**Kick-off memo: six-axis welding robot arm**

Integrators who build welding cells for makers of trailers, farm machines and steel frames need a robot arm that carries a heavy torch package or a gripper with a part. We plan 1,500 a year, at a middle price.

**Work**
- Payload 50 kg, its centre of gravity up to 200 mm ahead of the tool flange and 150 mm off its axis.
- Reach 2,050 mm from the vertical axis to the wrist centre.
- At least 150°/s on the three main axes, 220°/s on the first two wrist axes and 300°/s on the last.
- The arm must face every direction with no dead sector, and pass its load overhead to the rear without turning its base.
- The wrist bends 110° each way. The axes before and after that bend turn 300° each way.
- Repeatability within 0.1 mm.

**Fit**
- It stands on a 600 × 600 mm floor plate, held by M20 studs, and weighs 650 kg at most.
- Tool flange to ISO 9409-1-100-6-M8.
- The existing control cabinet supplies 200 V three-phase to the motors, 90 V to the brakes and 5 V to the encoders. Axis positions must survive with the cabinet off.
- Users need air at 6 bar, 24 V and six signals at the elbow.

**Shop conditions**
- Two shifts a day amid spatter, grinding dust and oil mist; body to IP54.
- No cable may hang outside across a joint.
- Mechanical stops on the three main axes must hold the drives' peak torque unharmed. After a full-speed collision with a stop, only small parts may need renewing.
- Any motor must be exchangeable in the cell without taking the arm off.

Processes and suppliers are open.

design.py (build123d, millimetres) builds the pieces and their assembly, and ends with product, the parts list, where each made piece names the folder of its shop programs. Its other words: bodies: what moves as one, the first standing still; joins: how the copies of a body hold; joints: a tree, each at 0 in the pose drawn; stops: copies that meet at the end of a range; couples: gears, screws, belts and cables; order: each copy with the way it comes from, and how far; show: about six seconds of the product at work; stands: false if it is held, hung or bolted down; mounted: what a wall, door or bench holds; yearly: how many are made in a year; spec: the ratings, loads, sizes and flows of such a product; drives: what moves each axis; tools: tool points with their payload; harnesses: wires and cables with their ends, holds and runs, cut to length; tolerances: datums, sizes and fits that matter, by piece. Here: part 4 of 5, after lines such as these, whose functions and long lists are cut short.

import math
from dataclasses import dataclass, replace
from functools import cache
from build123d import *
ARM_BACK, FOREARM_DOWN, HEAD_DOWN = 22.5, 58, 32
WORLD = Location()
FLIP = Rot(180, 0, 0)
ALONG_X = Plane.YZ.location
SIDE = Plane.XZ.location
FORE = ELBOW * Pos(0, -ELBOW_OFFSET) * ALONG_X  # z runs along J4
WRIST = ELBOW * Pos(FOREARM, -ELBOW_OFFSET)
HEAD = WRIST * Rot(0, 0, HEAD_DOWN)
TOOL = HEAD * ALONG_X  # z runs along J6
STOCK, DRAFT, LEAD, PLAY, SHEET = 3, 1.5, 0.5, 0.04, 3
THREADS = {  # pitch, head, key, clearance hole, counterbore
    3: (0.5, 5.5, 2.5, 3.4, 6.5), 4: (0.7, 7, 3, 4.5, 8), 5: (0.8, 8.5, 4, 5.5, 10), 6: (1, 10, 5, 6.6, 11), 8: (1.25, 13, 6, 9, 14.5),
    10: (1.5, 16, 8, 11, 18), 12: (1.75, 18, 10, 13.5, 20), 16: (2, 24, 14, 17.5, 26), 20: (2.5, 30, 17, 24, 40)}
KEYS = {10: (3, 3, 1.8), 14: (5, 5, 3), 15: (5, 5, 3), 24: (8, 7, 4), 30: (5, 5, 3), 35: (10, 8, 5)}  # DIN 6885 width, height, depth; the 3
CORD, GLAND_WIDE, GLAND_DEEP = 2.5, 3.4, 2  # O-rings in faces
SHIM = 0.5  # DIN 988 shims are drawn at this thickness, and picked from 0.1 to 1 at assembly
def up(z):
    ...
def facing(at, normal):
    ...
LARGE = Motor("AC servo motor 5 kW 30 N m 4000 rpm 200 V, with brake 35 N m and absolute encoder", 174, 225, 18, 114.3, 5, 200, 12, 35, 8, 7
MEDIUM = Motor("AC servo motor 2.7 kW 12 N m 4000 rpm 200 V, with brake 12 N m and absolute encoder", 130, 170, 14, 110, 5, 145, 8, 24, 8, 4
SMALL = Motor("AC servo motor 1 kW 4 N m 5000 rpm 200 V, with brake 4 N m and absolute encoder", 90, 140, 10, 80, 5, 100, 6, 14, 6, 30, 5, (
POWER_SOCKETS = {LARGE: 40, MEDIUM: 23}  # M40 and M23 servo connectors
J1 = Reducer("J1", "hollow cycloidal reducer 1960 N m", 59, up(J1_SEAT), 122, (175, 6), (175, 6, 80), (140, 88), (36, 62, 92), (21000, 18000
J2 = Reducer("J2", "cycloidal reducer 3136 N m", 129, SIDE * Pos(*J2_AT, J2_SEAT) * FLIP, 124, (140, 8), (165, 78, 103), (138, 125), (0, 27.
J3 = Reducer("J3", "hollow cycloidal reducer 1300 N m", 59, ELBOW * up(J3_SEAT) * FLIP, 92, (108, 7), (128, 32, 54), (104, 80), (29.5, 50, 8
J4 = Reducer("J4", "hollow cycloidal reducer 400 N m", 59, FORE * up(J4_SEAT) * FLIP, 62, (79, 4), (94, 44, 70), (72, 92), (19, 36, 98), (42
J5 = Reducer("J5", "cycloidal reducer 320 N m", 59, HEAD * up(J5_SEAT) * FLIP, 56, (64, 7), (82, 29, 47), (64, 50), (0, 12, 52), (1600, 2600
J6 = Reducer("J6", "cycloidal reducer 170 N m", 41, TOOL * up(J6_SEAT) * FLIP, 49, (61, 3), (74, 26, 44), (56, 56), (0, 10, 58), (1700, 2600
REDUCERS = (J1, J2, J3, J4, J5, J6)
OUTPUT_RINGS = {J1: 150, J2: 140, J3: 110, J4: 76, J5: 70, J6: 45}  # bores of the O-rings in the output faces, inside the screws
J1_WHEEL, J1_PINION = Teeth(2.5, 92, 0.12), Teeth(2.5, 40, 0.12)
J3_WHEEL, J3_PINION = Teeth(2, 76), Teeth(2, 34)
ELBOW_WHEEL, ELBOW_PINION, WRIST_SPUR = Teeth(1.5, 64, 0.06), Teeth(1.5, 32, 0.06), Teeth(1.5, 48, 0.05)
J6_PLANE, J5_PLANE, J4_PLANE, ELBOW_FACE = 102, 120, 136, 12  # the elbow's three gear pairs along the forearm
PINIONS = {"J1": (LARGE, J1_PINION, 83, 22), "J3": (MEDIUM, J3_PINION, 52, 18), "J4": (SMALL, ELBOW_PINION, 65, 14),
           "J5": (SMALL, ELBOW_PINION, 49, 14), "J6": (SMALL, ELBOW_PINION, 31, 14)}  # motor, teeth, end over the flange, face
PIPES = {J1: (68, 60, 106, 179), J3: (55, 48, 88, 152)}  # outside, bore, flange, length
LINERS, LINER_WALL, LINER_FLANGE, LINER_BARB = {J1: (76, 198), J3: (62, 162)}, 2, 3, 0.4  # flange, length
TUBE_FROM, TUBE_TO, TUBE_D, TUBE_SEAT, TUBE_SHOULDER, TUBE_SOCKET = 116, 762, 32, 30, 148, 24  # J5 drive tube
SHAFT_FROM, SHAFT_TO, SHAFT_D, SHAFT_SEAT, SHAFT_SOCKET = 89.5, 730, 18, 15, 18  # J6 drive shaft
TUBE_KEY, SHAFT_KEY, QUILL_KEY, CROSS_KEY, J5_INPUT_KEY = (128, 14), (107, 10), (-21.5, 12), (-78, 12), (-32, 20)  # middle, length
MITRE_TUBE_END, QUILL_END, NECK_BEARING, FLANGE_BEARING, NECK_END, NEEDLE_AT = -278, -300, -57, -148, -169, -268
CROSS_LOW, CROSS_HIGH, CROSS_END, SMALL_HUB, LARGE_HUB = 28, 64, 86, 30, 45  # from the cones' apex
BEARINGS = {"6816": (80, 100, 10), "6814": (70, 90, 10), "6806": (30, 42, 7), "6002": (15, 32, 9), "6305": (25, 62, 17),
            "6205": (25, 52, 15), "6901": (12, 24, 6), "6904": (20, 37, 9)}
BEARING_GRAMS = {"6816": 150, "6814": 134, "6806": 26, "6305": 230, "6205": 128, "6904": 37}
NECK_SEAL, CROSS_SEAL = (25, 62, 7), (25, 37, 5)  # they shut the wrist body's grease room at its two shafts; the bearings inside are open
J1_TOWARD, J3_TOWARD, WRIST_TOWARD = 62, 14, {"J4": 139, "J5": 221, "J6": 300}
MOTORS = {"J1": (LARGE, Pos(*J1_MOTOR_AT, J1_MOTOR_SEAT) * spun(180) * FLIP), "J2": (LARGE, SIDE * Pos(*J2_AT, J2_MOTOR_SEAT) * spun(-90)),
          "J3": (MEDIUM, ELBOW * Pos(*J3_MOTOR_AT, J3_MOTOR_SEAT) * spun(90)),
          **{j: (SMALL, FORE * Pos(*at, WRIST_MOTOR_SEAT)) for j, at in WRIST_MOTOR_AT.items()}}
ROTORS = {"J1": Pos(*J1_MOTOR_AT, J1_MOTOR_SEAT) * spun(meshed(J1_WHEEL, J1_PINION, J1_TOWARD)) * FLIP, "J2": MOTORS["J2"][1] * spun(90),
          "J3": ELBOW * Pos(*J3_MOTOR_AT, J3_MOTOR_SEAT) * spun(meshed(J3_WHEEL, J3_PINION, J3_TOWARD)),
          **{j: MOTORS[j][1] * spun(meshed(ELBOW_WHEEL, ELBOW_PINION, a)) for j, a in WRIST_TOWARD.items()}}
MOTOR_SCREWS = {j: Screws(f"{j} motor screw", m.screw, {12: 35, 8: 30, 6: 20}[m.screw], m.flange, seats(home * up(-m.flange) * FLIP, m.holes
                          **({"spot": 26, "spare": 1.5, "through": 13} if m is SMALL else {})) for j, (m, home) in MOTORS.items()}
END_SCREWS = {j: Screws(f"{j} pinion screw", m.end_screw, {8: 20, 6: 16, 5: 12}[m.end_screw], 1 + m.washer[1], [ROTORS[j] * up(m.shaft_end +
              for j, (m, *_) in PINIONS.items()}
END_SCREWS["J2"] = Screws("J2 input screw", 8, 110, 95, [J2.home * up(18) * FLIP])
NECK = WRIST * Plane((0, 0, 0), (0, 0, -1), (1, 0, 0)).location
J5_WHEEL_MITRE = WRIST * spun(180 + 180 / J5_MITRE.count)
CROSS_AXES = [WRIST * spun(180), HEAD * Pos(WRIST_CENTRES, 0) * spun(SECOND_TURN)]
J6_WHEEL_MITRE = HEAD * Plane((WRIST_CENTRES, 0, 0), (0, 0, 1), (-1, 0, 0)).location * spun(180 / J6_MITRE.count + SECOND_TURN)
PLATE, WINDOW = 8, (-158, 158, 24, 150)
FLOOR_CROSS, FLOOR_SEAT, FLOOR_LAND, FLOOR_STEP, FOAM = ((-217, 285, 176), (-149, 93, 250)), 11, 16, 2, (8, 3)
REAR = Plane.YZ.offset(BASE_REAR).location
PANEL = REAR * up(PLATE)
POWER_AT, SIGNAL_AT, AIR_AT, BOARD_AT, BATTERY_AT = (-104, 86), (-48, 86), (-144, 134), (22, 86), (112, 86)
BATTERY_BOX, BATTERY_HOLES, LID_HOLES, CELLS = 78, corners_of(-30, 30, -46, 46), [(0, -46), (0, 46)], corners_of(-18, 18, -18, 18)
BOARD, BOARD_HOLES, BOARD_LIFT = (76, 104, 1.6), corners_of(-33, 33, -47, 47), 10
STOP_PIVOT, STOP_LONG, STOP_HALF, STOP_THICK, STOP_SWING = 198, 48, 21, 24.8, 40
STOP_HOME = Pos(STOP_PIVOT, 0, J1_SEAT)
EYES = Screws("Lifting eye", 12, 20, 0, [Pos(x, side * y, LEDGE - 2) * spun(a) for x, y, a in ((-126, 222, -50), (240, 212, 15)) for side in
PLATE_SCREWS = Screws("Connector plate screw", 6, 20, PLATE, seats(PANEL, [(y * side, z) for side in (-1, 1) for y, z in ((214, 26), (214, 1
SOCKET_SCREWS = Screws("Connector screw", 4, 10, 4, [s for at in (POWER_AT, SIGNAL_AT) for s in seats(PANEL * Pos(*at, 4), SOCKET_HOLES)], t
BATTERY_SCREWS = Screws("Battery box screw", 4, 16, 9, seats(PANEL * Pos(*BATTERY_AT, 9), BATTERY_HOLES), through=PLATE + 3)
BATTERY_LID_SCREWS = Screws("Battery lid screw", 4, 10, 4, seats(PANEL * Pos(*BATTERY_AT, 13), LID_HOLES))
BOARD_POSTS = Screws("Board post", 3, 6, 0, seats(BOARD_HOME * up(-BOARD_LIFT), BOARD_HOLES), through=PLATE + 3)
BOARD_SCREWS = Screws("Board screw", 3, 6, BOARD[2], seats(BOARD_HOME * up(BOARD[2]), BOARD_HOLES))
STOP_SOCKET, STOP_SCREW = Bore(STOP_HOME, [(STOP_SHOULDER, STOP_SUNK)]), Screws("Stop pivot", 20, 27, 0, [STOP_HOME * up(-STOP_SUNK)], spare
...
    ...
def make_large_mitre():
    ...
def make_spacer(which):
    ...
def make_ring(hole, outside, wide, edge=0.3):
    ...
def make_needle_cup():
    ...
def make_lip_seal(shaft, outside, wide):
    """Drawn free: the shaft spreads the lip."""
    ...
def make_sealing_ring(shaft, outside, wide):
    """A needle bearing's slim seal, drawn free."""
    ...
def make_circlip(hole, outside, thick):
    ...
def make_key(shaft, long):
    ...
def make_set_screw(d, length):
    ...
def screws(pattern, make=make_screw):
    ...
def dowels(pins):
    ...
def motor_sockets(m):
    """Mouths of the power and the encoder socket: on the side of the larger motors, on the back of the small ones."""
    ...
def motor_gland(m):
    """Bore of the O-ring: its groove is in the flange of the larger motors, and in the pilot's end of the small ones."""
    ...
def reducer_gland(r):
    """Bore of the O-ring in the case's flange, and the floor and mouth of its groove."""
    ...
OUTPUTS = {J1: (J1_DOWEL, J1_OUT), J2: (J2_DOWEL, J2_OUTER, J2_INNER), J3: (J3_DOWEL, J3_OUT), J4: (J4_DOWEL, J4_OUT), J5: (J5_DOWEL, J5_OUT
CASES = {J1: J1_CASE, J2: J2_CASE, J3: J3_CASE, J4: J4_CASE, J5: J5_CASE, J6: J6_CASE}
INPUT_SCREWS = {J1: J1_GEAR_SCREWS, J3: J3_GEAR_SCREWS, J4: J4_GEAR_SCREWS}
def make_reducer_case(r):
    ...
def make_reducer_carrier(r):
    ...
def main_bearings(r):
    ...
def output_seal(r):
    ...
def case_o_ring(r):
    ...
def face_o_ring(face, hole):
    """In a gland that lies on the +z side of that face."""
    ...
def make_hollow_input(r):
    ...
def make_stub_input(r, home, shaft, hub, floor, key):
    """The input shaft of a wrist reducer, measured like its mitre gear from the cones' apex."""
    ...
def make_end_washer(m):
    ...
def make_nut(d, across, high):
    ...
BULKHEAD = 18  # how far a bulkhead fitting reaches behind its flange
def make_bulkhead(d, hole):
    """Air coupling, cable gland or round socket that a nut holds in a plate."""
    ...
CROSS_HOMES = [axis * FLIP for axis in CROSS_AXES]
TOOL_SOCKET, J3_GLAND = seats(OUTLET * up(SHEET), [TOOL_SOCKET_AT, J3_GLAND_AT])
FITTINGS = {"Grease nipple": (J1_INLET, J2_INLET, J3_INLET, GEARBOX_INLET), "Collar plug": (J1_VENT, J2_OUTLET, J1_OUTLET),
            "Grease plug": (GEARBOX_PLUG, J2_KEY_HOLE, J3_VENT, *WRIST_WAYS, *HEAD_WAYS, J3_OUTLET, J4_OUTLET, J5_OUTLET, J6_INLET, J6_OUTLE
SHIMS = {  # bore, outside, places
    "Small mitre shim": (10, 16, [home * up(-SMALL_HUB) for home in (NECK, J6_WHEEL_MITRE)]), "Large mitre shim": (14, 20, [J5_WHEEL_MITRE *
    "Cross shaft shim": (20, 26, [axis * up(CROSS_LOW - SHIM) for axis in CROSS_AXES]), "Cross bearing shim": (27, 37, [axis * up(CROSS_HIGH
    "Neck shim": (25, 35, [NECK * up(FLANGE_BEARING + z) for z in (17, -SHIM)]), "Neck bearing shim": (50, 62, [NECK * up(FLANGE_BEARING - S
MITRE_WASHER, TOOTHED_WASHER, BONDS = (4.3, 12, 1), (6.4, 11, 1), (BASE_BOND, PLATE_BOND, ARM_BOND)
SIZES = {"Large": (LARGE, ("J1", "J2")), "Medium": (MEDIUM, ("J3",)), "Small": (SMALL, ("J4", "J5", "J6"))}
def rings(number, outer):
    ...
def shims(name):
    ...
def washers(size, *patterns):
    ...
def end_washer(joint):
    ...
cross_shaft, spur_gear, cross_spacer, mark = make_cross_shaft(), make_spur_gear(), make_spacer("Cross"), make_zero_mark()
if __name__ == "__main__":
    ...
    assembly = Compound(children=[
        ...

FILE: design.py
        HOOD * make_hood(),  # Hood-1
        *screws(HOOD_SCREWS),  # Hood screw
        OUTLET * make_outlet_plate(),  # Outlet plate-1
        *screws(OUTLET_SCREWS),  # Outlet plate screw
        TOOL_SOCKET * make_bulkhead(16, 8),  # Tool socket-1
        TOOL_SOCKET * up(-SHEET - 5) * make_nut(16, 22, 5),  # Tool socket nut-1
        J3_GLAND * make_bulkhead(20, 11),  # Cable gland-1
        J3_GLAND * up(-SHEET - 5) * make_nut(20, 24, 5),  # Cable gland nut-1
        ROTORS["J4"] * make_pinion("J4"),  # J4 pinion-1
        ROTORS["J5"] * make_pinion("J5"),  # J5 pinion-1
        ROTORS["J6"] * make_pinion("J6"),  # J6 pinion-1
        *[end_washer(j) for j in WRIST_TOWARD],  # Small end washer
        *screws(END_SCREWS["J4"]),  # J4 pinion screw
        *screws(END_SCREWS["J5"]),  # J5 pinion screw
        *screws(END_SCREWS["J6"]),  # J6 pinion screw
        *screws(MOTOR_SCREWS["J4"]),  # J4 motor screw
        *screws(MOTOR_SCREWS["J5"]),  # J5 motor screw
        *screws(MOTOR_SCREWS["J6"]),  # J6 motor screw

        J4.home * make_reducer_case(J4),  # J4 reducer case-1
        J4.home * make_reducer_carrier(J4),  # J4 reducer carrier-1
        J4.home * make_hollow_input(J4),  # J4 reducer input-1
        *main_bearings(J4),  # J4 main bearing
        output_seal(J4),  # J4 output seal-1
        case_o_ring(J4),  # J4 O-ring-1
        face_o_ring(J4.home, OUTPUT_RINGS[J4]),  # J4 output O-ring-1
        *screws(J4_CASE),  # J4 case screw
        *screws(J4_OUT),  # J4 output screw
        *dowels(J4_DOWEL),  # J4 dowel
        FORE * up(J4_PLANE) * make_elbow_gear("J4"),  # J4 gear-1
        *screws(J4_GEAR_SCREWS),  # J4 gear screw
        FORE * up(J5_PLANE) * make_elbow_gear("J5"),  # J5 gear-1
        FORE * up(J6_PLANE) * make_elbow_gear("J6"),  # J6 gear-1
        FORE * make_drive_tube(),  # Drive tube-1
        FORE * up(TUBE_KEY[0]) * make_key(TUBE_SEAT, TUBE_KEY[1]),  # Tube key-1
        FORE * up(J5_PLANE - 1.5) * make_circlip(TUBE_GROOVE[0], 35, 1.5),  # Tube circlip-1
        FORE * make_drive_shaft(),  # Drive shaft-1
        FORE * up(SHAFT_BEARING - 1) * make_circlip(SHAFT_GROOVE[0], 19, 1),  # Shaft circlip-1
        FORE * up(SHAFT_SEAL_AT) * FLIP * make_sealing_ring(*SHAFT_SEAL),  # Shaft seal-1
        SHAFT_SEAT_BORE.mouth * make_retainer(),  # Bearing retainer-1
        *screws(RETAINER_SCREWS),  # Retainer screw
        FORE * up(SHAFT_KEY[0]) * make_key(SHAFT_SEAT, SHAFT_KEY[1]),  # Shaft key-1
        *rings("6806", False),  # Bearing 6806 inner ring
        *rings("6806", True),  # Bearing 6806 outer ring
        *rings("6002", False),  # Bearing 6002 inner ring
        *rings("6002", True),  # Bearing 6002 outer ring

        FORE * make_forearm_adapter(),  # Forearm adapter-1
        FORE * up(TUBE_ROOT + 2) * FLIP * make_lip_seal(TUBE_D, 47, 7),  # Tube seal-1
        FORE * make_forearm(),  # Forearm-1
        *screws(ROOT_SCREWS),  # Forearm screw
        *dowels(ROOT_DOWEL),  # Forearm dowel

        WRIST * make_wrist_body(),  # Wrist body-1
        *screws(WRIST_SCREWS),  # Wrist screw
        *washers(FLANGE_WASHER, ROOT_SCREWS, WRIST_SCREWS),  # Flange washer
        *dowels(WRIST_DOWEL),  # Wrist dowel
        NECK * make_mitre_tube(),  # Mitre tube-1
        NECK * up(FLANGE_BEARING + 17 + SHIM) * make_spacer("Neck"),  # Neck spacer-1
        NECK * up(MITRE_TUBE_GROOVES[0][1]) * make_circlip(MITRE_TUBE_GROOVES[0][0], 30, 1.2),  # Neck circlip-1
        NECK * up(NEEDLE_AT) * make_needle_cup(),  # Needle cup-1
        NECK * up(NEEDLE_AT + 0.85) * make_ring(12.02, 14.98, 8.3),  # Needle cage-1
        *rings("6305", False),  # Bearing 6305 inner ring
        *rings("6305", True),  # Bearing 6305 outer ring
        *rings("6205", False),  # Bearing 6205 inner ring
        *rings("6205", True),  # Bearing 6205 outer ring
        NECK * make_quill(),  # Quill-1
        NECK * up(NEEDLE_AT - 0.2 - QUILL_SEAL[2]) * make_sealing_ring(*QUILL_SEAL),  # Quill seal-1
        NECK * up(-SMALL_HUB) * make_circlip(21.8, SNAP_GROOVE[0], 1.2),  # Snap ring-1
        NECK * up(-SMALL_HUB - 7) * make_circlip(QUILL_GROOVES[0][0], 15.5, 1),  # Quill circlip-1
        NECK * up(QUILL_KEY[0]) * make_key(10, QUILL_KEY[1]),  # Quill key-1
        *rings("6901", False),  # Bearing 6901 inner ring
        *rings("6901", True),  # Bearing 6901 outer ring
        *[home * make_small_mitre() for home in (NECK, J6_WHEEL_MITRE)],  # Small mitre gear
        *washers(MITRE_WASHER, *MITRE_SCREWS),  # Mitre washer
        *screws(QUILL_SCREW),  # Quill screw
        *screws(J6_INPUT_SCREW),  # J6 input screw
        *shims("Small mitre shim"),  # Small mitre shim
        *shims("Large mitre shim"),  # Large mitre shim
        *shims("Cross shaft shim"),  # Cross shaft shim
        *shims("Cross bearing shim"),  # Cross bearing shim
        *shims("Neck shim"),  # Neck shim
        *shims("Neck bearing shim"),  # Neck bearing shim

        NECK * up(NECK_GROOVE[1]) * make_circlip(55, NECK_GROOVE[0], 2),  # Neck bearing circlip-1
        NECK * up(NECK_END + LEAD) * make_lip_seal(*NECK_SEAL),  # Neck seal-1
        WRIST_OVER.seat * up(-LEAD) * FLIP * make_lip_seal(*CROSS_SEAL),  # Cross seal-1
        J5_WHEEL_MITRE * make_large_mitre(),  # Large mitre gear-1
        J5_WHEEL_MITRE * LARGE_SET * make_set_screw(4, 8),  # Long set screw-1
        *[home * cross_shaft for home in CROSS_HOMES],  # Cross shaft
        *[home * up(CROSS_KEY[0]) * make_key(15, CROSS_KEY[1]) for home in CROSS_HOMES],  # Cross key
        *[axis * up(CROSS_LOW + 9) * cross_spacer for axis in CROSS_AXES],  # Cross spacer
        *[axis * up(CROSS_HIGH + SHIM) * make_circlip(32, CLIP_GROOVE[0], 1.5) for axis in CROSS_AXES],  # Cross circlip
        *rings("6904", False),  # Bearing 6904 inner ring
        *rings("6904", True),  # Bearing 6904 outer ring
        *[axis * spur_gear for axis in CROSS_AXES],  # Spur gear
        *[axis * up(CROSS_END + 0.5) * make_end_washer(SMALL) for axis in CROSS_AXES],  # Spur gear washer
        *screws(SPUR_SCREWS),  # Spur gear screw

        J5.home * make_reducer_case(J5),  # J5 reducer case-1
        J5.home * make_reducer_carrier(J5),  # J5 reducer carrier-1
        J5_WHEEL_MITRE * make_stub_input(J5, J5_WHEEL_MITRE, 14, LARGE_HUB, J5_FLOOR[1], J5_INPUT_KEY),  # J5 reducer input-1
        J5_WHEEL_MITRE * up(J5_INPUT_KEY[0]) * make_key(14, J5_INPUT_KEY[1]),  # J5 input key-1
        *main_bearings(J5),  # J5 main bearing
        output_seal(J5),  # J5 output seal-1
        case_o_ring(J5),  # J5 O-ring-1
        face_o_ring(CAP_HOME * FLIP, reducer_gland(J5)[0]),  # J5 O-ring-2
        face_o_ring(J5.home, OUTPUT_RINGS[J5]),  # J5 output O-ring-1
        *screws(J5_CASE),  # J5 case screw
        *screws(J5_OUT),  # J5 output screw
        *dowels(J5_DOWEL),  # J5 dowel
        CAP_HOME * make_j5_cap(),  # J5 cap-1

        HEAD * make_head(),  # Wrist head-1
        HEAD * make_gear_case(),  # Gear case-1
        *screws(GEAR_CASE_SCREWS),  # Gear case screw
        *dowels(GEAR_CASE_DOWELS[0]),  # Gear case dowel
        *dowels(GEAR_CASE_DOWELS[1]),  # Gear case pin
        HEAD * up(HEAD_PAD + 0.5) * make_lip_seal(25, 35, 7),  # Gear case seal-1
        HEAD * up(GEAR_TOP) * make_wrist_gasket(),  # Wrist gasket-1
        HEAD * up(GEAR_TOP + GASKET) * make_wrist_cover(),  # Wrist cover-1
        *screws(WRIST_COVER_SCREWS),  # Wrist cover screw

        J6.home * make_reducer_case(J6),  # J6 reducer case-1
        J6.home * make_reducer_carrier(J6),  # J6 reducer carrier-1
        J6_WHEEL_MITRE * make_stub_input(J6, J6_WHEEL_MITRE, 10, SMALL_HUB, J6_FLOOR[1], QUILL_KEY),  # J6 reducer input-1
        J6_WHEEL_MITRE * up(QUILL_KEY[0]) * make_key(10, QUILL_KEY[1]),  # J6 input key-1
        *main_bearings(J6),  # J6 main bearing
        output_seal(J6),  # J6 output seal-1
        case_o_ring(J6),  # J6 O-ring-1
        face_o_ring(J6.home, OUTPUT_RINGS[J6]),  # J6 output O-ring-1
        *screws(J6_CASE),  # J6 case screw
        *screws(J6_OUT),  # Flange screw
        *dowels(J6_DOWEL),  # J6 dowel
        TOOL * make_tool_flange(),  # Tool flange-1
    ])


# ================================================================ product
def point(place):
    return [round(v, 3) for v in place.position]


def way(place):
    return [round(v, 6) for v in place.z_axis.direction]


def named(name, *numbers):
    return [f"{name}-{n}" for n in numbers or (1,)]


def listed(*items):
    """The copies of patterns, of lists, and of single pieces."""
    return [copy for item in items for copy in (named(item) if isinstance(item, str) else getattr(item, "copies", item))]


def motor_parts(joint, *parts):
    size, joints = next((size, joints) for size, (_, joints) in SIZES.items() if joint in joints)
    k = joints.index(joint) + 1
    return [f"{size} motor {part}-{n}" for part in parts or ("stator", "rotor", "bearing", "brake", "encoder") for n in ((2 * k - 1, 2 * k) if part == "bearing" else (k,))]


def case_parts(r):
    return listed(f"{r.joint} reducer case", named(f"{r.joint} main bearing", 1, 2), f"{r.joint} output seal")


def inner(number, *copies):
    return named(f"Bearing {number} inner ring", *copies)


def outer(number, *copies):
    return named(f"Bearing {number} outer ring", *copies)


def fittings(*ways):
    return [f"{name}-{group.index(s) + 1}" for s in ways for name, group in FITTINGS.items() if s in group]


def bracket_parts(where):
    k = list(BRACKETS).index(where) + 1
    return named("Tie bracket", k) + named("Tie bracket screw", 2 * k - 1, 2 * k)


# ---------------------------------------------------------------- pieces
YELLOW, GREY, BLACK, BLACKENED, ZINC, RUBBER = "#f2d21b paint", "#5f6164 paint", "#141414 paint", "blackened steel", "zinc steel", "black rubber"
IRON, ALLOY, BAR, STEEL, SHEET_STEEL, GEAR_STEEL, SHAFT_STEEL = "ductile iron", "aluminium A356", "aluminium 6061-T6", "steel C45", "steel DC01", "case-hardening steel 16MnCr5", "alloy steel 42CrMo4"
ACETAL, MILD_STEEL = "acetal (POM)", "structural steel S355"
# The A356 castings are to be treated to T6 before they are milled, and the 42CrMo4 comes tempered; neither is listed as a step
MADE = [(IRON, GREY, ["Base"]), (IRON, YELLOW, ["Turret", "Lower arm"]),
        (ALLOY, YELLOW, ["Motor cover", "Cable duct", "Duct lid", "Elbow housing", "Hood", "Forearm", "Wrist body", "Wrist head"]),
        (BAR, YELLOW, ["Zero bracket", "Forearm adapter", "Gear case", "J5 cap"]), (SHAFT_STEEL, YELLOW, ["J2 stopper"]), (STEEL, YELLOW, J3_STOPPERS),
        (SHAFT_STEEL, BLACKENED, ["Stop lever"]), (MILD_STEEL, BLACKENED, ["Stop pin"]), (STEEL, BLACKENED, ["Tool flange"]),
        (STEEL, "steel", ["J1 cable pipe", "J3 cable pipe", "Neck spacer", "Cross spacer"]),
        (SHEET_STEEL, GREY, ["Connector plate"]), ("mild steel S235", ZINC, ["Tie bracket"]),
        (SHEET_STEEL, YELLOW, ["Box cover", "Tunnel cover", "Arm cover", "Elbow cover", "Outlet plate", "Wrist cover"]),
        (GEAR_STEEL, "steel", ["J1 centre gear", "J3 centre gear", *[f"{j} pinion" for j in PINIONS], *[f"{j} gear" for j in ELBOW_GEARS], "Mitre tube", "Large mitre gear",
                               "Small mitre gear", "Cross shaft", "Spur gear"]),
        (SHAFT_STEEL, "steel", ["Drive tube", "Drive shaft", "Quill"]), ("rubber NBR", RUBBER, ["Wrist gasket"]), ("FR4", "green plastic", ["Junction board"]),
        (SHEET_STEEL, BLACKENED, ["Bearing retainer"]), (ACETAL, "black plastic", ["J1 pipe liner", "J3 pipe liner"]), ("aluminium 5052-H32", "aluminium", ["Zero mark"]),
        (SHEET_STEEL, GREY, ["Bottom cover"]), (ACETAL, "black plastic", ["Cable guide"])]
PATTERNS = [EARTH_SCREW, GUTTER_SCREWS, PLATE_SCREWS, SOCKET_SCREWS, BATTERY_SCREWS, BATTERY_LID_SCREWS, BOARD_SCREWS, ZERO_SCREWS, J1_PIPE_SCREWS, MOTOR_COVER_SCREWS, BOX_SCREWS, TUNNEL_SCREWS,
            DUCT_SCREWS, DUCT_LID_SCREWS, ARM_COVER_SCREWS, ELBOW_COVER_SCREWS, BLANK_SCREWS, *STOPPER_SCREWS, J3_PIPE_SCREWS, HOOD_SCREWS, OUTLET_SCREWS, *BONDS, RETAINER_SCREWS, *MITRE_SCREWS,
            ROOT_SCREWS, WRIST_SCREWS, SPUR_SCREWS, GEAR_CASE_SCREWS, WRIST_COVER_SCREWS, *MOTOR_SCREWS.values(), *END_SCREWS.values(), *CASES.values(), *INPUT_SCREWS.values(),
            FLOOR_SCREWS, GUIDE_SCREWS, *[s for _, *patterns in OUTPUTS.values() for s in patterns]]
PINS = [*[pins for pins, *_ in OUTPUTS.values()], ROOT_DOWEL, WRIST_DOWEL, *GEAR_CASE_DOWELS]


def thread(male, d, long, mouth=WORLD, pitch=0):
    return {"male": male, "d": d, "pitch": pitch or THREADS[d][0], "from": point(mouth), "to": point(mouth * up(-long))}


def tapped(home, *patterns):
    return [thread(False, s.d, s.tapped, home.inverse() * seat * up(-s.grip)) for s in patterns for seat in s.seats]


def bought(name, finish, material, grams, *threads, **more):
    return {"bought": name, "finish": finish, "material": material, "grams": round(grams, 1), **({"threads": list(threads)} if threads else {}), **more}


def o_ring(hole):
    return {"bought": f"ORING {hole:g}x{CORD}", "finish": RUBBER, "material": "rubber NBR"}


def motor_pieces(size):
    m = SIZES[size][0]
    return {f"{size} motor stator": bought(m.name, BLACK, "steel", 0.58 * m.grams), f"{size} motor bearing": bought(m.name, "steel", "steel", m.shaft + 16),
            f"{size} motor rotor": bought(m.name, "steel", "steel", 0.27 * m.grams, thread(False, m.end_screw, 2.5 * m.end_screw, up(m.shaft_end))),
            f"{size} motor brake": bought(m.name, "steel", "steel", 0.12 * m.grams), f"{size} motor encoder": bought(m.name, "#c0281e plastic", "PA66", 0.03 * m.grams)}


def reducer_pieces(r):
    case, carrier, shaft, ring = r.grams
    return {f"{r.joint} reducer case": bought(r.name, BLACK, "steel", case),
            f"{r.joint} reducer carrier": bought(r.name, BLACKENED, "steel", carrier, *tapped(r.home, *OUTPUTS[r][1:])),
            f"{r.joint} reducer input": bought(r.name, "steel", "steel", shaft, *(tapped(r.home, INPUT_SCREWS[r]) if r in INPUT_SCREWS else tapped(J6_WHEEL_MITRE, J6_INPUT_SCREW) * (r is J6))),
            f"{r.joint} main bearing": bought(r.name, "steel", "steel", ring),
            f"{r.joint} output seal": bought(r.name, "#6b3f2a plastic" if r is J3 else RUBBER, "rubber NBR", r.carrier * r.gap / 35), f"{r.joint} O-ring": o_ring(reducer_gland(r)[0]),
            f"{r.joint} output O-ring": o_ring(OUTPUT_RINGS[r])}


def bearing_piece(number, share):
    if number in BEARING_GRAMS:
        return bought("ball bearing {} {} x {} x {}".format(number, *BEARINGS[number]), "steel", "steel", BEARING_GRAMS[number] * share)
    return {"bought": f"BEARING {number}"}


BATTERY_HOLDER, AIR_COUPLING, TOOL_OUTLET = "panel battery holder for 4 D cells in series, 6 V", "bulkhead air coupling M14 x 1 for 6 mm hose", "panel socket M12 8-pin 30 V 2 A"
STOP_PAD = "stop buffer 42 x 17 x 10, polyurethane 95 Shore A on a steel plate, for two countersunk M4"
PIECES = {
    **{name: {"folder": name.lower().replace(" ", "_"), "material": material, "finish": finish} for material, finish, names in MADE for name in names},
    **{s.name: {"bought": f"ISO4762 M{s.d}x{s.length}", "finish": ZINC if s in (EARTH_SCREW, *BONDS) else BLACKENED} for s in PATTERNS},
    **{s.name: {"bought": f"ISO10642 M{s.d}x{s.length}", "finish": BLACKENED} for s in J3_BUFFER_SCREWS},
    **{p.name: bought(f"diamond locating pin {p.d} x {p.length}", "steel", "steel", p.d ** 2 * p.length / 200) for p in PINS if p.kind == "diamond"},
    **{p.name: bought(f"hardened and ground dowel pin {p.d} x {p.length}, shank r6, head g6", "steel", "steel", p.d ** 2 * p.length / 163) for p in STOPPER_DOWELS},
    **{p.name: {"bought": f"ISO2338 {p.d}x{p.length}"} for p in PINS if p.kind == "plain"},
    **{name: piece for size in SIZES for name, piece in motor_pieces(size).items()},
    **{name: piece for r in REDUCERS for name, piece in reducer_pieces(r).items()},
    **{f"Bearing {number} {ring} ring": bearing_piece(number, share) for number in BEARINGS for ring, share in (("inner", 0.35), ("outer", 0.65))},
    **{name: bought(f"radial shaft seal DIN 3760 {size} NBR", RUBBER, "rubber NBR", grams) for name, size, grams in (
        ("J1 pipe seal", "68 x 90 x 10", 45), ("J3 pipe seal", "55 x 72 x 8", 25), ("Tube seal", "32 x 47 x 7", 12), ("Gear case seal", "25 x 35 x 7", 7),
        ("Neck seal", "25 x 62 x 7", 28), ("Cross seal", "25 x 37 x 5", 6))},
    **{name: bought(f"parallel key DIN 6885 A {KEYS[shaft][0]} x {KEYS[shaft][1]} x {key[1]}", "steel", "steel", KEYS[shaft][0] ** 2 * key[1] / 140) for name, shaft, key in (
        ("Tube key", TUBE_SEAT, TUBE_KEY), ("Shaft key", SHAFT_SEAT, SHAFT_KEY), ("Quill key", 10, QUILL_KEY), ("Cross key", 15, CROSS_KEY),
        ("J5 input key", 14, J5_INPUT_KEY), ("J6 input key", 10, QUILL_KEY))},
    **{name: bought(f"circlip {size}", BLACKENED, "spring steel", grams, flexible=True) for name, size, grams in (
        ("Tube circlip", "DIN 471 30 x 1.5", 3.3), ("Neck circlip", "DIN 471 25 x 1.2", 1.9), ("Quill circlip", "DIN 471 12 x 1", 0.5), ("Cross circlip", "DIN 472 37 x 1.5", 3.7),
        ("Shaft circlip", "DIN 471 15 x 1", 0.7), ("Neck bearing circlip", "DIN 472 62 x 2", 11), ("Snap ring", "without lugs SB 24 x 1.2", 0.9))},
    **{name: bought("shaft sealing ring G {} x {} x {} NBR".format(*size), RUBBER, "rubber NBR", grams) for name, size, grams in (("Shaft seal", SHAFT_SEAL, 1.6), ("Quill seal", QUILL_SEAL, 0.6))},
    **{name: bought(f"shim ring DIN 988 {hole} x {outside} x {SHIM}", "steel", "steel", (outside ** 2 - hole ** 2) / 325) for name, (hole, outside, _) in SHIMS.items()},
    **{name: bought("{} {} x {} x {}".format(kind, *size), ZINC, "steel", grams) for name, kind, size, grams in (
        ("Flange washer", "hardened washer", FLANGE_WASHER, 2.8), ("Mitre washer", "washer ISO 7093", MITRE_WASHER, 0.8), ("Toothed washer", "toothed washer DIN 6798 A", TOOTHED_WASHER, 0.4))},
    **{name: bought("shaft end washer {} x {:g} for M{}".format(*m.washer, m.end_screw), BLACKENED, "steel", grams) for name, m, grams in (
        ("Large end washer", LARGE, 39), ("Medium end washer", MEDIUM, 16), ("Small end washer", SMALL, 6), ("Spur gear washer", SMALL, 6))},
    **{f"{size} motor O-ring": o_ring(motor_gland(m)) for size, (m, _) in SIZES.items()}, **{f"{r.joint} pipe O-ring": o_ring(pipe[0]) for r, pipe in PIPES.items()},
    "Anchor stud": {"bought": "ROD M20x62", "finish": ZINC}, "Anchor washer": {"bought": "ISO7089 M20", "finish": ZINC}, "Anchor nut": {"bought": "ISO4032 M20", "finish": ZINC},
    "Tie bracket screw": {"bought": "ISO4762 M5x10", "finish": BLACKENED}, "Long set screw": {"bought": "ISO4026 M4x8"},
    **dict.fromkeys(("Needle cup", "Needle cage"), bought("needle bearing HK1210 12 x 16 x 10", "steel", "steel", 2.3)),
    "Lifting eye": bought("lifting eye bolt DIN 580 M12", "brass", "steel", 180, thread(True, EYES.d, EYES.length)),
    "Stop pivot": bought("shoulder screw ISO 7379 25 x 40 M20 12.9", BLACKENED, "steel", 330, thread(True, STOP_SCREW.d, STOP_SCREW.length)),
    "J2 buffer": bought("rubber buffer 48 x 25 with M10 stud", RUBBER, "rubber NBR", 80, thread(True, BUFFERS.d, BUFFERS.length)),
    "Buffer nut": {"bought": "ISO4032 M10", "finish": BLACKENED},
    "J3 buffer": bought(STOP_PAD, RUBBER, "polyurethane rubber", 5), "J3 buffer plate": bought(STOP_PAD, BLACKENED, "steel", 15),
    "Grease nipple": bought("grease nipple DIN 71412 A M10 x 1", ZINC, "steel", 8, thread(True, 10, 8, pitch=1)),
    "Grease plug": bought("screw plug DIN 906 M10 x 1", BLACKENED, "steel", 4, thread(True, 10, 8, pitch=1)),
    "Collar plug": bought("screw plug DIN 908 M12 x 1.5 with captive seal", BLACKENED, "steel", 15, thread(True, 12, 12, pitch=1.5)),
    "Power connector": bought("heavy-duty connector size 16 B, bulkhead housing with insert of 12 contacts 690 V 40 A, 24 contacts 400 V 10 A and 2 earth terminals", "aluminium", "aluminium", 330),
    "Signal connector": bought("heavy-duty connector size 16 B, bulkhead housing with 40-pin insert 250 V 10 A", "aluminium", "aluminium", 250),
    "Air coupling": bought(AIR_COUPLING, "nickel", "brass", 45, thread(True, 14, BULKHEAD, pitch=1)),
    "Air coupling nut": bought("lock nut M14 x 1", "nickel", "brass", 6, thread(False, 14, 5, up(5), 1)),
    "Tool socket": bought(TOOL_OUTLET, "nickel", "brass", 40, thread(True, 16, BULKHEAD, pitch=1.5)),
    "Tool socket nut": bought("lock nut M16 x 1.5", "nickel", "brass", 8, thread(False, 16, 5, up(5), 1.5)),
    "Battery box": bought(BATTERY_HOLDER, "black plastic", "ABS", 150, *[thread(False, 4, 9, Pos(*at, 9)) for at in LID_HOLES]),
    "Battery lid": bought("lid of the panel battery holder", "black plastic", "ABS", 28),
    "Cell": bought("alkaline cell LR20 (D) 1.5 V", "nickel", "steel", 140),
    "Board post": bought("hexagon spacer M3 x 10, male and female", "nickel", "brass", 2, thread(True, 3, BOARD_POSTS.length), thread(False, 3, 7, up(BOARD_LIFT))),
    "Turret grommet": bought("rubber grommet 20 for a 32 hole", RUBBER, "rubber NBR", 9),
    "Duct grommet": bought("rubber grommet 72 for an 82 hole", RUBBER, "rubber NBR", 20),
    "Duct seal": bought("V-ring V-100A NBR", RUBBER, "rubber NBR", 14),
    "Cable gland": bought("cable gland M20 x 1.5, long thread, for 7 to 13", "nickel", "brass", 55, thread(True, 20, BULKHEAD, pitch=1.5)),
    "Cable gland nut": bought("lock nut M20 x 1.5", "nickel", "brass", 8, thread(False, 20, 5, up(5), 1.5)),
    "Bottom seal": bought("self-adhesive closed-cell CR foam tape {} x {}".format(*FOAM), RUBBER, "foam", 8),
    "Blanking plug": bought("rubber blanking plug for a 16 hole", RUBBER, "rubber NBR", 3),
}

# ---------------------------------------------------------------- bodies and joints
WASHERS = {"J1": "Large end washer-1", "J3": "Medium end washer-1", **{j: f"Small end washer-{k + 1}" for k, j in enumerate(WRIST_TOWARD)}}

# The wrist's drives are nested, so the J6 shaft turns with J5 too, and the J5 and J6 rotors with the axes before them.
CAGES = {"J5 rotor with J4": motor_parts("J5", "bearing")[:1], "J6 rotor with J4": motor_parts("J6", "bearing")[:1], "J6 rotor with J5": motor_parts("J6", "bearing")[1:],
         "J6 shaft with J5": ["Needle cage-1"]}


def marks_on(piece):
    return [f"Zero mark-{k}" for k, (on, _) in enumerate(MARKS, 1) if on == piece]


def flat_buffer(k):
    return named("J3 buffer", k) + named("J3 buffer plate", k)


def flange_washers(pattern):
    return named("Flange washer", *[k + 1 for k, seat in enumerate(ROOT_SCREWS.seats + WRIST_SCREWS.seats) if seat in pattern.seats])


def on_case(r):
    return listed(case_parts(r), f"{r.joint} O-ring", CASES[r], marks_on(f"{r.joint} reducer case"))


def on_carrier(r):
    return listed(f"{r.joint} reducer carrier", f"{r.joint} output O-ring", *OUTPUTS[r])


def on_stator(*joints):
    return [copy for j in joints for copy in listed(motor_parts(j, "stator", "bearing", "brake", "encoder", "O-ring"), MOTOR_SCREWS[j]) if [copy] not in CAGES.values()]


def on_cross_shaft(k):
    return [f"{name}-{k}" for name in ("Cross shaft", "Cross shaft shim", "Cross key", "Cross spacer", "Spur gear", "Spur gear washer", "Spur gear screw")] + inner("6904", 2 * k - 1, 2 * k)


BODIES = {
    "base": ["Base-1"],
    "stop": listed("Stop lever", "Stop pin"),
    "turret": listed("Turret", on_case(J1), on_case(J2), on_stator("J1", "J2"), outer("6816"), "J1 pipe seal", BUFFERS, named("Buffer nut", 1, 2), "Turret grommet", "Duct grommet", "Duct seal",
                     "Motor cover", MOTOR_COVER_SCREWS, "Box cover", BOX_SCREWS, "Tunnel cover", TUNNEL_SCREWS, "Cable duct", DUCT_SCREWS, "Duct lid", DUCT_LID_SCREWS,
                     fittings(J1_INLET, J1_VENT, J2_INLET), *map(bracket_parts, ("turret", "tunnel", "duct"))),
    "lower arm": listed("Lower arm", on_carrier(J2), on_carrier(J3), "Arm cover", ARM_COVER_SCREWS, "Elbow cover", ELBOW_COVER_SCREWS, BLANK_SCREWS, "Blanking plug", "J2 stopper",
                        *J3_STOPPERS, *STOPPER_SCREWS, *STOPPER_DOWELS, flat_buffer(2), J3_BUFFER_SCREWS[1], "J3 cable pipe", "J3 pipe liner", "J3 pipe O-ring", J3_PIPE_SCREWS,
                        fittings(J2_OUTLET, J2_KEY_HOLE, J3_OUTLET), marks_on("Lower arm"), bracket_parts("arm"), "Cable guide", GUIDE_SCREWS, named("Toothed washer", 4), ARM_BOND),

    "elbow": listed("Elbow housing", on_case(J3), on_case(J4), on_stator("J3", *WRIST_TOWARD), outer("6814"), outer("6002"), "Bearing retainer", RETAINER_SCREWS, "J3 pipe seal", "Hood",
                    HOOD_SCREWS, "Outlet plate", OUTLET_SCREWS, "Tool socket", "Tool socket nut", named("Air coupling", 2), named("Air coupling nut", 2), "Cable gland", "Cable gland nut",
                    flat_buffer(1), J3_BUFFER_SCREWS[0], fittings(J3_INLET, J3_VENT, GEARBOX_INLET, GEARBOX_PLUG), *map(bracket_parts, ("elbow", "outlet"))),
    "forearm": listed("Forearm", "Forearm adapter", on_carrier(J4), "Tube seal", ROOT_SCREWS, ROOT_DOWEL, "Wrist body", WRIST_SCREWS, WRIST_DOWEL, on_carrier(J5), outer("6305"),
                      outer("6205"), outer("6904", 1, 2), "Cross circlip", "Cross bearing shim", "Cross seal", "Neck bearing shim", "Neck bearing circlip", "Neck seal",
                      *map(flange_washers, (ROOT_SCREWS, WRIST_SCREWS)), fittings(J4_OUTLET, *WRIST_WAYS), marks_on("Forearm adapter"), marks_on("Wrist body")),
    "head": listed("Wrist head", on_case(J5), on_case(J6), named("J5 O-ring", 2), "J5 cap", "Gear case", GEAR_CASE_SCREWS, *GEAR_CASE_DOWELS, "Gear case seal", "Wrist gasket", "Wrist cover", WRIST_COVER_SCREWS,
                   outer("6904", 3, 4), named("Cross circlip", 2), named("Cross bearing shim", 2), fittings(*HEAD_WAYS, J5_OUTLET, J6_INLET), marks_on("Wrist head")),
    "flange": listed("Tool flange", on_carrier(J6), fittings(J6_OUTLET), marks_on("Tool flange")),
    **{f"{j} rotor": listed(motor_parts(j, "rotor"), f"{j} pinion", [WASHERS[j]], END_SCREWS[j]) for j in PINIONS},
    "J2 rotor": listed(motor_parts("J2", "rotor"), "J2 reducer input", END_SCREWS["J2"]),
    "J1 input": listed("J1 reducer input", "J1 centre gear", J1_GEAR_SCREWS, inner("6816")),
    "J3 input": listed("J3 reducer input", "J3 centre gear", J3_GEAR_SCREWS, inner("6814")),
    "J4 input": listed("J4 reducer input", "J4 gear", J4_GEAR_SCREWS, outer("6806")),
    "J5 input": listed("J5 reducer input", "J5 input key", "Large mitre shim", "Large mitre gear", "Long set screw"),
    "J6 input": listed("J6 reducer input", "J6 input key", *[named(name, 2) for name in ("Small mitre shim", "Small mitre gear", "Mitre washer")], J6_INPUT_SCREW),
    "J5 shaft": listed("Drive tube", "J5 gear", "Tube key", "Tube circlip", inner("6806"), "Mitre tube", "Neck spacer", "Neck circlip", "Needle cup", inner("6305"), inner("6205"), outer("6901"),
                       named("Neck shim", 1, 2), "Snap ring", "Shaft seal", "Quill seal"),
    "J6 shaft": listed("Drive shaft", "J6 gear", "Shaft key", inner("6002"), "Quill", "Quill circlip", "Quill key", inner("6901"), "Shaft circlip",
                       "Small mitre shim", "Small mitre gear", "Mitre washer", QUILL_SCREW),
    "first cross shaft": on_cross_shaft(1),
    "second cross shaft": on_cross_shaft(2),
    **CAGES,
}


def hinge(name, on, moves, place, *limits):
    return {"name": name, "type": "hinge", "on": on, "moves": moves, "at": point(place), "axis": way(place), **({"range": list(limits)} if limits else {})}


def couple(follows, drive, ratio, *between, **more):
    return {"follows": follows, "drive": drive, "ratio": ratio, "between": listed(*between), **more}


# J2 goes 90 degrees back from upright and 135 forward. J3 stands at its stop and opens by 270, which with J2 covers -160 to +280 against the horizontal.
# These are the controller's limits: the stops of J1, J2 and J3 stand 1 to 2 degrees beyond them, at both ends.
JOINTS = [
    hinge("J1", "base", "turret", J1.home, -180, 180), hinge("J2", "turret", "lower arm", J2.home * FLIP, ARM_BACK - 90, ARM_BACK + 135), hinge("J3", "lower arm", "elbow", J3.home, 0, J3_TRAVEL),
    hinge("J4", "elbow", "forearm", J4.home * FLIP, -360, 360), hinge("J5", "forearm", "head", J5.home * FLIP, -125 - HEAD_DOWN, 125 - HEAD_DOWN),
    hinge("J6", "head", "flange", J6.home * FLIP, -360, 360),
    hinge("stop", "base", "stop", STOP_HOME, -STOP_SWING, STOP_SWING),
    *[hinge(body, on, body, place) for body, on, place in (
        ("J1 input", "turret", J1.home), ("J1 rotor", "turret", ROTORS["J1"] * FLIP), ("J2 rotor", "turret", ROTORS["J2"]), ("J3 input", "elbow", J3.home),
        ("J3 rotor", "elbow", ROTORS["J3"] * FLIP), ("J4 input", "elbow", J4.home * FLIP), ("J4 rotor", "elbow", ROTORS["J4"]),
        ("J5 input", "forearm", WRIST), ("J5 shaft", "forearm", NECK), ("J5 rotor with J4", "elbow", ROTORS["J5"]), ("J5 rotor", "J5 rotor with J4", ROTORS["J5"]),
        ("J6 input", "head", J6.home * FLIP), ("second cross shaft", "head", CROSS_AXES[1]), ("first cross shaft", "head", WRIST), ("J6 shaft with J5", "forearm", NECK),
        ("J6 shaft", "J6 shaft with J5", NECK), ("J6 rotor with J4", "elbow", ROTORS["J6"]), ("J6 rotor with J5", "J6 rotor with J4", ROTORS["J6"]),
        ("J6 rotor", "J6 rotor with J5", ROTORS["J6"]))]]
ELBOW_STAGE = -ELBOW_WHEEL.count / ELBOW_PINION.count
COUPLES = [
    *[couple("J2 rotor" if r is J2 else f"{r.joint} input", r.joint, r.ratio, f"{r.joint} reducer input", f"{r.joint} reducer {'case' if r is J5 else 'carrier'}", unit=True) for r in REDUCERS],
    couple("J1 rotor", "J1 input", -J1_WHEEL.count / J1_PINION.count, "J1 pinion", "J1 centre gear"),
    couple("J3 rotor", "J3 input", -J3_WHEEL.count / J3_PINION.count, "J3 pinion", "J3 centre gear"),
    couple("J4 rotor", "J4 input", ELBOW_STAGE, "J4 pinion", "J4 gear"),
    couple("J5 shaft", "J5 input", -1, "Mitre tube", "Large mitre gear"),
    couple("second cross shaft", "J6 input", -1, named("Cross shaft", 2), named("Small mitre gear", 2)),
    couple("first cross shaft", "second cross shaft", -1, named("Spur gear", 1, 2)),
    couple("J6 shaft with J5", "J5", 1, "Small mitre gear", "Cross shaft"),
    couple("J6 shaft", "first cross shaft", 1, "Small mitre gear", "Cross shaft"),
    *[couple(f"J5 rotor{share}", drive, ELBOW_STAGE, "J5 pinion", "J5 gear") for share, drive in ((" with J4", "J4"), ("", "J5 shaft"))],
    *[couple(f"J6 rotor{share}", drive, ELBOW_STAGE, "J6 pinion", "J6 gear") for share, drive in ((" with J4", "J4"), (" with J5", "J6 shaft with J5"), ("", "J6 shaft"))]]
RATINGS = {"J1": (1960, 4900, 175), "J2": (3130, 7800, 175), "J3": (1300, 3000, 175), "J4": (360, 800, 250), "J5": (300, 700, 250), "J6": (170, 420, 355)}  # N m rated and peak, degrees a second
# Every screw in metal is set with thread lock. The forearm's two flanges, the gear case's foot and the cable covers are bedded in flange sealant. Neither is listed
PRESSED = [("Stop pin-1", "Stop lever-1"), ("J1 pipe seal-1", "Turret-1"), ("J3 pipe seal-1", "Elbow housing-1"), ("Tube seal-1", "Forearm adapter-1"), ("Gear case seal-1", "Gear case-1"),
           ("Needle cup-1", "Mitre tube-1"), ("Forearm dowel-1", "Forearm adapter-1"), ("Wrist dowel-1", "Forearm-1"), *[(pin, "Wrist head-1") for pin in listed(*GEAR_CASE_DOWELS)],
           *[(f"{r.joint} dowel-1", "Wrist body-1" if r is J5 else f"{r.joint} reducer carrier-1") for r in REDUCERS], *[(pin, "Lower arm-1") for pin in listed(*STOPPER_DOWELS)],
           ("Shaft seal-1", "Drive tube-1"), ("Quill seal-1", "Mitre tube-1"), ("Neck seal-1", "Wrist body-1"), ("Cross seal-1", "Wrist body-1"), ("Duct seal-1", "Cable duct-1"),
           (*inner("6816"), "J1 centre gear-1"), (*inner("6814"), "J3 centre gear-1")]
JOINS = [*[[*pair, "press"] for pair in PRESSED], *[[f"{r.joint} pipe liner-1", f"{r.joint} cable pipe-1", "snap"] for r in LINERS],
         ["Bottom seal-1", "Bottom cover-1", "glue"], *[[*flat_buffer(k), "glue"] for k in (1, 2)], *[[f"Zero mark-{k}", f"{on}-1", "glue"] for k, (on, _) in enumerate(MARKS, 1)]]


# ---------------------------------------------------------------- order of assembly
def put(side, travel, *items):
    """Each item comes in turn from where that frame's z points."""
    return [{"put": listed(item), "from": way(side), "travel": travel} for item in items]


def screw(*patterns):
    return [step for s in patterns for step in put(s.seats[0], s.length + getattr(s, "sunk", 0) + 5, s)]


def screw_from_side(pattern):
    """Washers and screws that are brought in from beside the forearm, and then along it."""
    steps = []
    for seat, washer, copy in zip(pattern.seats, flange_washers(pattern), pattern.copies):
        x, y, _ = (FORE.inverse() * seat).position
        steps += [{"put": [item], "path": [[(long + 2) * v for v in way(seat)], point(Pos(-FORE.position) * FORE * Pos(x / 2, y / 2))]}
                  for item, long in ((washer, FLANGE_WASHER[2]), (copy, pattern.length))]
    return steps


def aside(name, steps, side, travel, *further):
    """A group that is built on the bench and then brought in."""
    move = {"path": [[travel * v for v in way(side)], *further]} if further else {"from": way(side), "travel": travel}
    return [{"group": name, "steps": steps}, {"put": [f"@{name}"], **move}]


def start(*items):
    return [{"put": listed(*items)}]


def whole(r):
    return listed(case_parts(r), f"{r.joint} reducer carrier", f"{r.joint} reducer input")


def bearing(number, k=1):
    return inner(number, k) + outer(number, k)


def pinned(r):
    """The dowel is pressed into the bare reducer, with an anvil under the carrier's back, so that no force goes through the main bearings."""
    return start(whole(r)) + screw(OUTPUTS[r][0])


def dress_output(r, travel=10):
    return put(r.home * FLIP, travel, f"{r.joint} output O-ring")


def geared_reducer(r, number):
    steps = pinned(r) + put(r.home, 30, f"{r.joint} O-ring", f"{r.joint} centre gear") + screw(INPUT_SCREWS[r]) + put(r.home, 20, bearing(number))
    return put(r.home * FLIP, 110, f"{r.joint} pipe seal") + aside(f"{r.joint} reducer", steps, r.home * FLIP, 120) + screw(CASES[r])


def geared_motor(joint, travel, *further):
    home = MOTORS[joint][1]
    steps = start(motor_parts(joint)) + put(home, 90, motor_parts(joint, "O-ring"), f"{joint} pinion", [WASHERS[joint]])
    return aside(f"{joint} motor", steps + put(home, 60, END_SCREWS[joint]), home * FLIP, travel, *further) + screw(MOTOR_SCREWS[joint])


def cross_shaft_in(k):
    axis = CROSS_AXES[k - 1]
    steps = start(named("Cross shaft", k)) + put(axis, 65, named("Cross shaft shim", k), bearing("6904", 2 * k - 1), named("Cross spacer", k), bearing("6904", 2 * k)) + put(axis * ALONG_X, 10, named("Cross key", k))
    return aside(f"cross shaft {k}", steps, axis, 75) + put(axis, 25, named("Cross bearing shim", k), named("Cross circlip", k))


def lined_pipe(r, side, travel):
    steps = start(f"{r.joint} cable pipe") + put(side, 210, f"{r.joint} pipe liner")
    return put(side, travel, f"{r.joint} pipe O-ring") + aside(f"{r.joint} pipe", steps, side, travel)


def round_buffer_on(k):
    """Its nut is slid in from the arm's side."""
    seat = BUFFERS.seats[k - 1]
    return put(seat, 30, named("J2 buffer", k)) + [{"put": named("Buffer nut", k), "path": [[-9.3 * v for v in way(seat)], [50 * v for v in way(SIDE)]]}]


def flat_buffer_on(k):
    return put(J3_BUFFERS[k - 1], 12, flat_buffer(k)) + screw(J3_BUFFER_SCREWS[k - 1])


def small_mitre_on(k):
    return put(MITRE_SCREWS[k - 1].seats[0], 25, named("Small mitre gear", k), named("Mitre washer", k), MITRE_SCREWS[k - 1])


def bracket_in(*places):
    return [step for where in places for step in put(BRACKETS[where], 110, bracket_parts(where)[:1], bracket_parts(where)[1:])]


DOWN, BACK, INWARD, FAR = FLIP, FORE * FLIP, REAR * FLIP, SIDE * FLIP
OUT_OF_HOOD = [300 * v for v in way(HOOD)]
TURRET_STEPS = start("Turret") + geared_reducer(J1, "6816") + dress_output(J1) + bracket_in("turret", "tunnel") + put(MOTOR_GROMMET, 20, "Turret grommet")
ARM_STEPS = (start("Lower arm") + screw(*STOPPER_DOWELS) + put(FAR, 20, "J2 stopper", *J3_STOPPERS) + screw(*STOPPER_SCREWS) + flat_buffer_on(2) + bracket_in("arm")
             + put(SIDE, 120, fittings(J2_KEY_HOLE), named("Toothed washer", 4), ARM_BOND, "Cable guide", GUIDE_SCREWS))
SHAFT_STEPS = start("Drive shaft") + put(FORE * ALONG_X, 10, "Shaft key") + put(BACK, 30, "J6 gear", "Bearing retainer", bearing("6002"), "Shaft circlip")
CARTRIDGE_STEPS = (
    pinned(J4) + put(BACK, 40, "J4 O-ring") + aside("J4 gear", start("J4 gear") + put(FORE, 20, bearing("6806")), BACK, 20) + screw(J4_GEAR_SCREWS)
    + put(FORE, 140, "Drive tube") + put(FORE * ALONG_X, 60, "Tube key") + put(BACK, 40, "J5 gear", "Tube circlip", "Shaft seal"))
ELBOW_STEPS = (
    start("Elbow housing") + geared_reducer(J3, "6814") + flat_buffer_on(1) + aside("drive shaft", SHAFT_STEPS, FORE, 100) + put(FORE, 30, RETAINER_SCREWS)
    + aside("J4 cartridge", CARTRIDGE_STEPS, FORE, 630) + screw(J4_CASE)
    + geared_motor("J3", 140) + geared_motor("J6", 36, OUT_OF_HOOD) + geared_motor("J5", 54, OUT_OF_HOOD) + geared_motor("J4", 70, OUT_OF_HOOD) + bracket_in("elbow"))
QUILL_STEPS = start("Quill") + put(FORE, 30, "Quill circlip", bearing("6901"), "Small mitre shim") + put(NECK * ALONG_X, 10, "Quill key")
NECK_STEPS = (
    start("Mitre tube") + put(BACK, 250, listed("Needle cup", "Needle cage"), "Quill seal", bearing("6205"), "Neck spacer", "Neck shim", bearing("6305"), named("Neck shim", 2), "Neck circlip")
    + aside("quill", QUILL_STEPS, FORE, 300) + put(FORE, 25, "Snap ring") + small_mitre_on(1))
HEAD_STEPS = (
    start("Wrist head") + screw(*GEAR_CASE_DOWELS) + cross_shaft_in(2)
    + aside("J6 reducer", pinned(J6) + put(J6.home, 40, "J6 O-ring", named("Small mitre shim", 2)) + put(J6_WHEEL_MITRE * ALONG_X, 10, "J6 input key") + small_mitre_on(2), TOOL, 50)
    + screw(J6_CASE) + dress_output(J6) + put(TOOL, 20, "Tool flange") + screw(J6_OUT))
WRIST_STEPS = (
    start("Wrist body") + aside("neck shafts", NECK_STEPS, BACK, 150) + put(BACK, 160, "Neck bearing shim", "Neck bearing circlip", "Neck seal")
    + cross_shaft_in(1) + put(SIDE, 25, "Cross seal") + aside("head", HEAD_STEPS, TOOL, 170) + screw(J5_DOWEL)
    + aside("J5 reducer", start(whole(J5)) + put(SIDE, 80, "J5 O-ring", "J5 output O-ring", "Large mitre shim") + put(J5_WHEEL_MITRE * ALONG_X, 10, "J5 input key")
            + put(SIDE, 40, "Large mitre gear") + put(J5_WHEEL_MITRE * LARGE_SET, 15, "Long set screw"), FAR, 90)
    + put(FAR, 20, named("J5 O-ring", 2), "J5 cap") + screw(J5_CASE, J5_OUT) + aside("gear case", start("Gear case") + put(SIDE, 25, "Gear case seal"), SIDE, 20) + screw(GEAR_CASE_SCREWS)
    + put(SIDE, 35, named("Spur gear", 1), named("Spur gear", 2), named("Spur gear washer", 1, 2), SPUR_SCREWS, "Wrist gasket", "Wrist cover", WRIST_COVER_SCREWS))
PANEL_STEPS = (
    start("Connector plate") + put(REAR, 65, "Power connector", "Signal connector", SOCKET_SCREWS, "Air coupling", "Battery box", BATTERY_SCREWS)
    + put(INWARD, 65, named("Toothed washer", 3), PLATE_BOND, "Air coupling nut", BOARD_POSTS, "Junction board", BOARD_SCREWS))
OUTLET_STEPS = (start("Outlet plate") + put(OUTLET, 25, "Tool socket", named("Air coupling", 2), "Cable gland")
                + put(OUTLET * FLIP, 25, "Tool socket nut", named("Air coupling nut", 2), "Cable gland nut") + bracket_in("outlet"))
ORDER = (
    start("Base") + bracket_in("base", "deck") + put(DOWN, 20, named("Toothed washer", 1, 2), BASE_BOND)
    + screw(EYES, GUTTER_SCREWS) + put(EARTH_SCREW.seats[0], 20, EARTH_SCREW) + put(WORLD, 40, "Zero bracket") + screw(ZERO_SCREWS)
    + aside("J1 stop", start("Stop lever") + put(WORLD, 30, "Stop pin"), WORLD, 30) + put(WORLD, 70, "Stop pivot")
    + aside("turret", TURRET_STEPS, WORLD, 100) + screw(J1_OUT) + lined_pipe(J1, DOWN, 210) + screw(J1_PIPE_SCREWS) + geared_motor("J1", 300)
    + aside("J2 reducer", pinned(J2) + put(FAR, 90, "J2 O-ring"), SIDE, 90) + screw(J2_CASE)
    + aside("J2 motor", start(motor_parts("J2")) + put(SIDE, 90, motor_parts("J2", "O-ring")), FAR, 90) + screw(MOTOR_SCREWS["J2"], END_SCREWS["J2"])
    + round_buffer_on(1) + round_buffer_on(2)
    + dress_output(J2) + aside("lower arm", ARM_STEPS, SIDE, 100) + screw(J2_OUTER, J2_INNER)
    + aside("elbow", ELBOW_STEPS + dress_output(J3), FAR, 40) + screw(J3_OUT) + lined_pipe(J3, SIDE, 230) + screw(J3_PIPE_SCREWS)
    + dress_output(J4, 530) + aside("adapter", start("Forearm adapter") + put(FORE, 20, "Tube seal", ROOT_DOWEL), FORE, 530) + screw(J4_OUT)
    + aside("forearm", start("Forearm") + screw(WRIST_DOWEL), FORE, 500) + screw_from_side(ROOT_SCREWS)
    + aside("wrist", WRIST_STEPS, FORE, 160) + screw_from_side(WRIST_SCREWS)
    + aside("duct", start("Cable duct") + put(FAR, 20, "Duct seal"), SIDE, 20) + screw(DUCT_SCREWS) + put(SIDE, 30, "Duct grommet") + bracket_in("duct")
    + aside("connector plate", PANEL_STEPS, REAR, 60) + screw(PLATE_SCREWS) + aside("outlet plate", OUTLET_STEPS, OUTLET, 30) + screw(OUTLET_SCREWS)
    + aside("bottom cover", start("Bottom cover") + put(WORLD, 10, "Bottom seal"), DOWN, 20) + screw(FLOOR_SCREWS)
    + put(SIDE, 20, "Box cover", "Duct lid", "Arm cover", "Elbow cover", "Blanking plug") + put(WORLD, 20, "Tunnel cover") + put(WORLD, 330, "Motor cover") + put(HOOD, 130, "Hood")
    + screw(BOX_SCREWS, TUNNEL_SCREWS, DUCT_LID_SCREWS, ARM_COVER_SCREWS, ELBOW_COVER_SCREWS, BLANK_SCREWS, MOTOR_COVER_SCREWS, HOOD_SCREWS)
    + [step for group in FITTINGS.values() for s in group if s is not J2_KEY_HOLE for step in put(s.seats[0], 15, fittings(s))]
    + [step for k, (_, place) in enumerate(MARKS, 1) for step in put(place, 10, named("Zero mark", k))]
    + put(REAR, 70, named("Cell", 1, 2, 3, 4), "Battery lid", BATTERY_LID_SCREWS) + put(WORLD, 200, *[named(f"Anchor {part}", 1, 2, 3, 4) for part in ("stud", "washer", "nut")]))


# ---------------------------------------------------------------- wiring
# All rails come from the controller's cabinet through the two connectors in the base; its stop circuit cuts the motor and brake rails.
#   3 x 200 V from one servo amplifier for each axis, power connector -> motor, each with its earth wire. At 0.8 N m an amp (0.64 in the small motors) and 85% through the gearing,
#     the rated torques take the AMPS below without end, and the peaks 2.2 to 2.5 times that for seconds
#     J1, J2 and J3 have the twelve large contacts; the wrist's motors and all brakes have the small ones
#   earth, the power connector's terminals -> connector plate and base, and base -> lower arm, on bare metal under toothed washers; turret and elbow are earthed by their motors
#   90 V, 0.4 A from one brake output for each axis, power connector -> the same motor plug; a brake closes when its current is cut
#   5 V, 0.9 A, signal connector -> junction board, fused for each axis -> encoder cable, whose pair goes back to the amplifier's encoder input
#     each screen's drain wire goes to the board's plated holes, and through its posts to the earthed plate
#   6 V, under 1 mA, from the four cells -> junction board, through a resistor for each axis -> encoder cable; it keeps the counts while the cabinet is off
#   24 V, 1 A and six signals, signal connector -> tool socket on the elbow; air at 6 bar, inlet -> outlet beside that socket
# The ties are closed with each axis at mid travel and the bundle untwisted, so it turns 180 degrees each way at J1, 113 at J2 and 135 at J3, in sleeves that glide in the liners.
# At J1 the twist runs on into a free turn of each trunk, which rolls on the bottom cover, and at J3 through the guide and down the lower arm: 170 and 140 degrees a metre.
MOTOR_WIRES, AMPS = {LARGE: "AWG8", MEDIUM: "AWG12", SMALL: "AWG18"}, {"J1": 21, "J2": 36, "J3": 14.5, "J4": 5.6, "J5": 4.7, "J6": 3.8}
TURRET_AXES, ARM_AXES = ("J1", "J2"), ("J3", "J4", "J5", "J6")
MOTOR_LEADS = (("U", "red"), ("V", "white"), ("W", "black"), ("PE", "green-yellow"), ("BK+", "orange"), ("BK-", "blue"))
LARGE_CONTACTS, SMALL_CONTACTS = {"amps": 40, "mm2": 10}, {"amps": 10, "mm2": 2.5}
# Like plugs within reach of each other are coded in their two spare ways: a dummy pin stands in one way of the socket, and the plug has the other way blanked.
CODING_PINS = {"J1": 7, "J2": 8, "J4": 7, "J5": 8}
TOOL_CORES = (("+24V", "brown"), ("0V", "blue"), ("RI1", "white"), ("RI2", "green"), ("RI3", "yellow"), ("RO1", "grey"), ("RO2", "pink"), ("RO3", "red"))
LINK_NETS = [net for row in ((1, 2, 3), (4, 5, 6)) for net in ("+5V", *[f"RD{k}_{pole}" for k in row for pole in "PN"], "GND")]
BUNDLES, TIE_AT = {**dict.fromkeys(BRACKETS, 21), "deck": 19, "turret": 19, "outlet": 11}, 32


def across(place):
    return way(place * ALONG_X)


def via(frame, *points):
    return [point(frame * Pos(*p)) for p in points]


def end_at(copy, by, mouth, **more):
    return {"on": copy, "by": by, "at": point(mouth), "out": way(mouth), "row": across(mouth), **more}


def contacts(copy, at, count, first_row, **rating):
    back = PANEL * Pos(*at, -PLATE - 6) * Pos(0, first_row) * FLIP
    return end_at(copy, "ferrule", back * Pos(0, count - 4), pins={str(k + 1): point(back * Pos(k % 4 * 7 - 10.5, k // 4 * 8)) for k in range(count)}, **rating)


def power_ends(large, small):
    """A harness's share of the power connector's two blocks: count and first row."""
    return {"large contacts": contacts("Power connector-1", POWER_AT, *large, **LARGE_CONTACTS), "small contacts": contacts("Power connector-1", POWER_AT, *small, **SMALL_CONTACTS)}

def motor_ends(joint):
    m, home = MOTORS[joint]
    power, encoder = [home * mouth for mouth in motor_sockets(m)]
    stator, cap = motor_parts(joint, "stator", "encoder")
    code = f"coding pin in way {CODING_PINS[joint]}, the other spare way blanked" if joint in CODING_PINS else "lead length"
    if m is SMALL:
        return {f"{joint} power": end_at(cap, "Mini-Fit 2x4", power, keyed=code), f"{joint} encoder": end_at(cap, "Micro-Fit 2x4", encoder, keyed=code)}
    exits = {"J1": (FAR, FAR), "J2": (ALONG_X, ALONG_X), "J3": (BACK, BACK)}[joint]  # angled plugs
    return {f"{joint} {name}": end_at(copy, plug, mouth, exit=way(leaves), row=[*mouth.z_axis.direction.cross(leaves.z_axis.direction)], keyed=keyed, fitted_in_place=True)
            for (name, copy, plug, mouth, keyed), leaves in zip((("power", stator, f"M{POWER_SOCKETS[m]} 8", power, code), ("encoder", cap, "M12 8", encoder, "lead length")), exits)}


def earth_ring(pattern, out, k=1):
    seat = pattern.seats[k - 1]
    return {"on": pattern.copies[k - 1], "by": "ring M6", "at": point(seat), "out": out, "row": way(seat)}


def breakout(frame, at, along):
    return {"at": point(frame * Pos(*at)), "along": way(frame * facing(at, along))}


def covered(cover, *way_points):
    return {"via": list(way_points), "cover": cover}
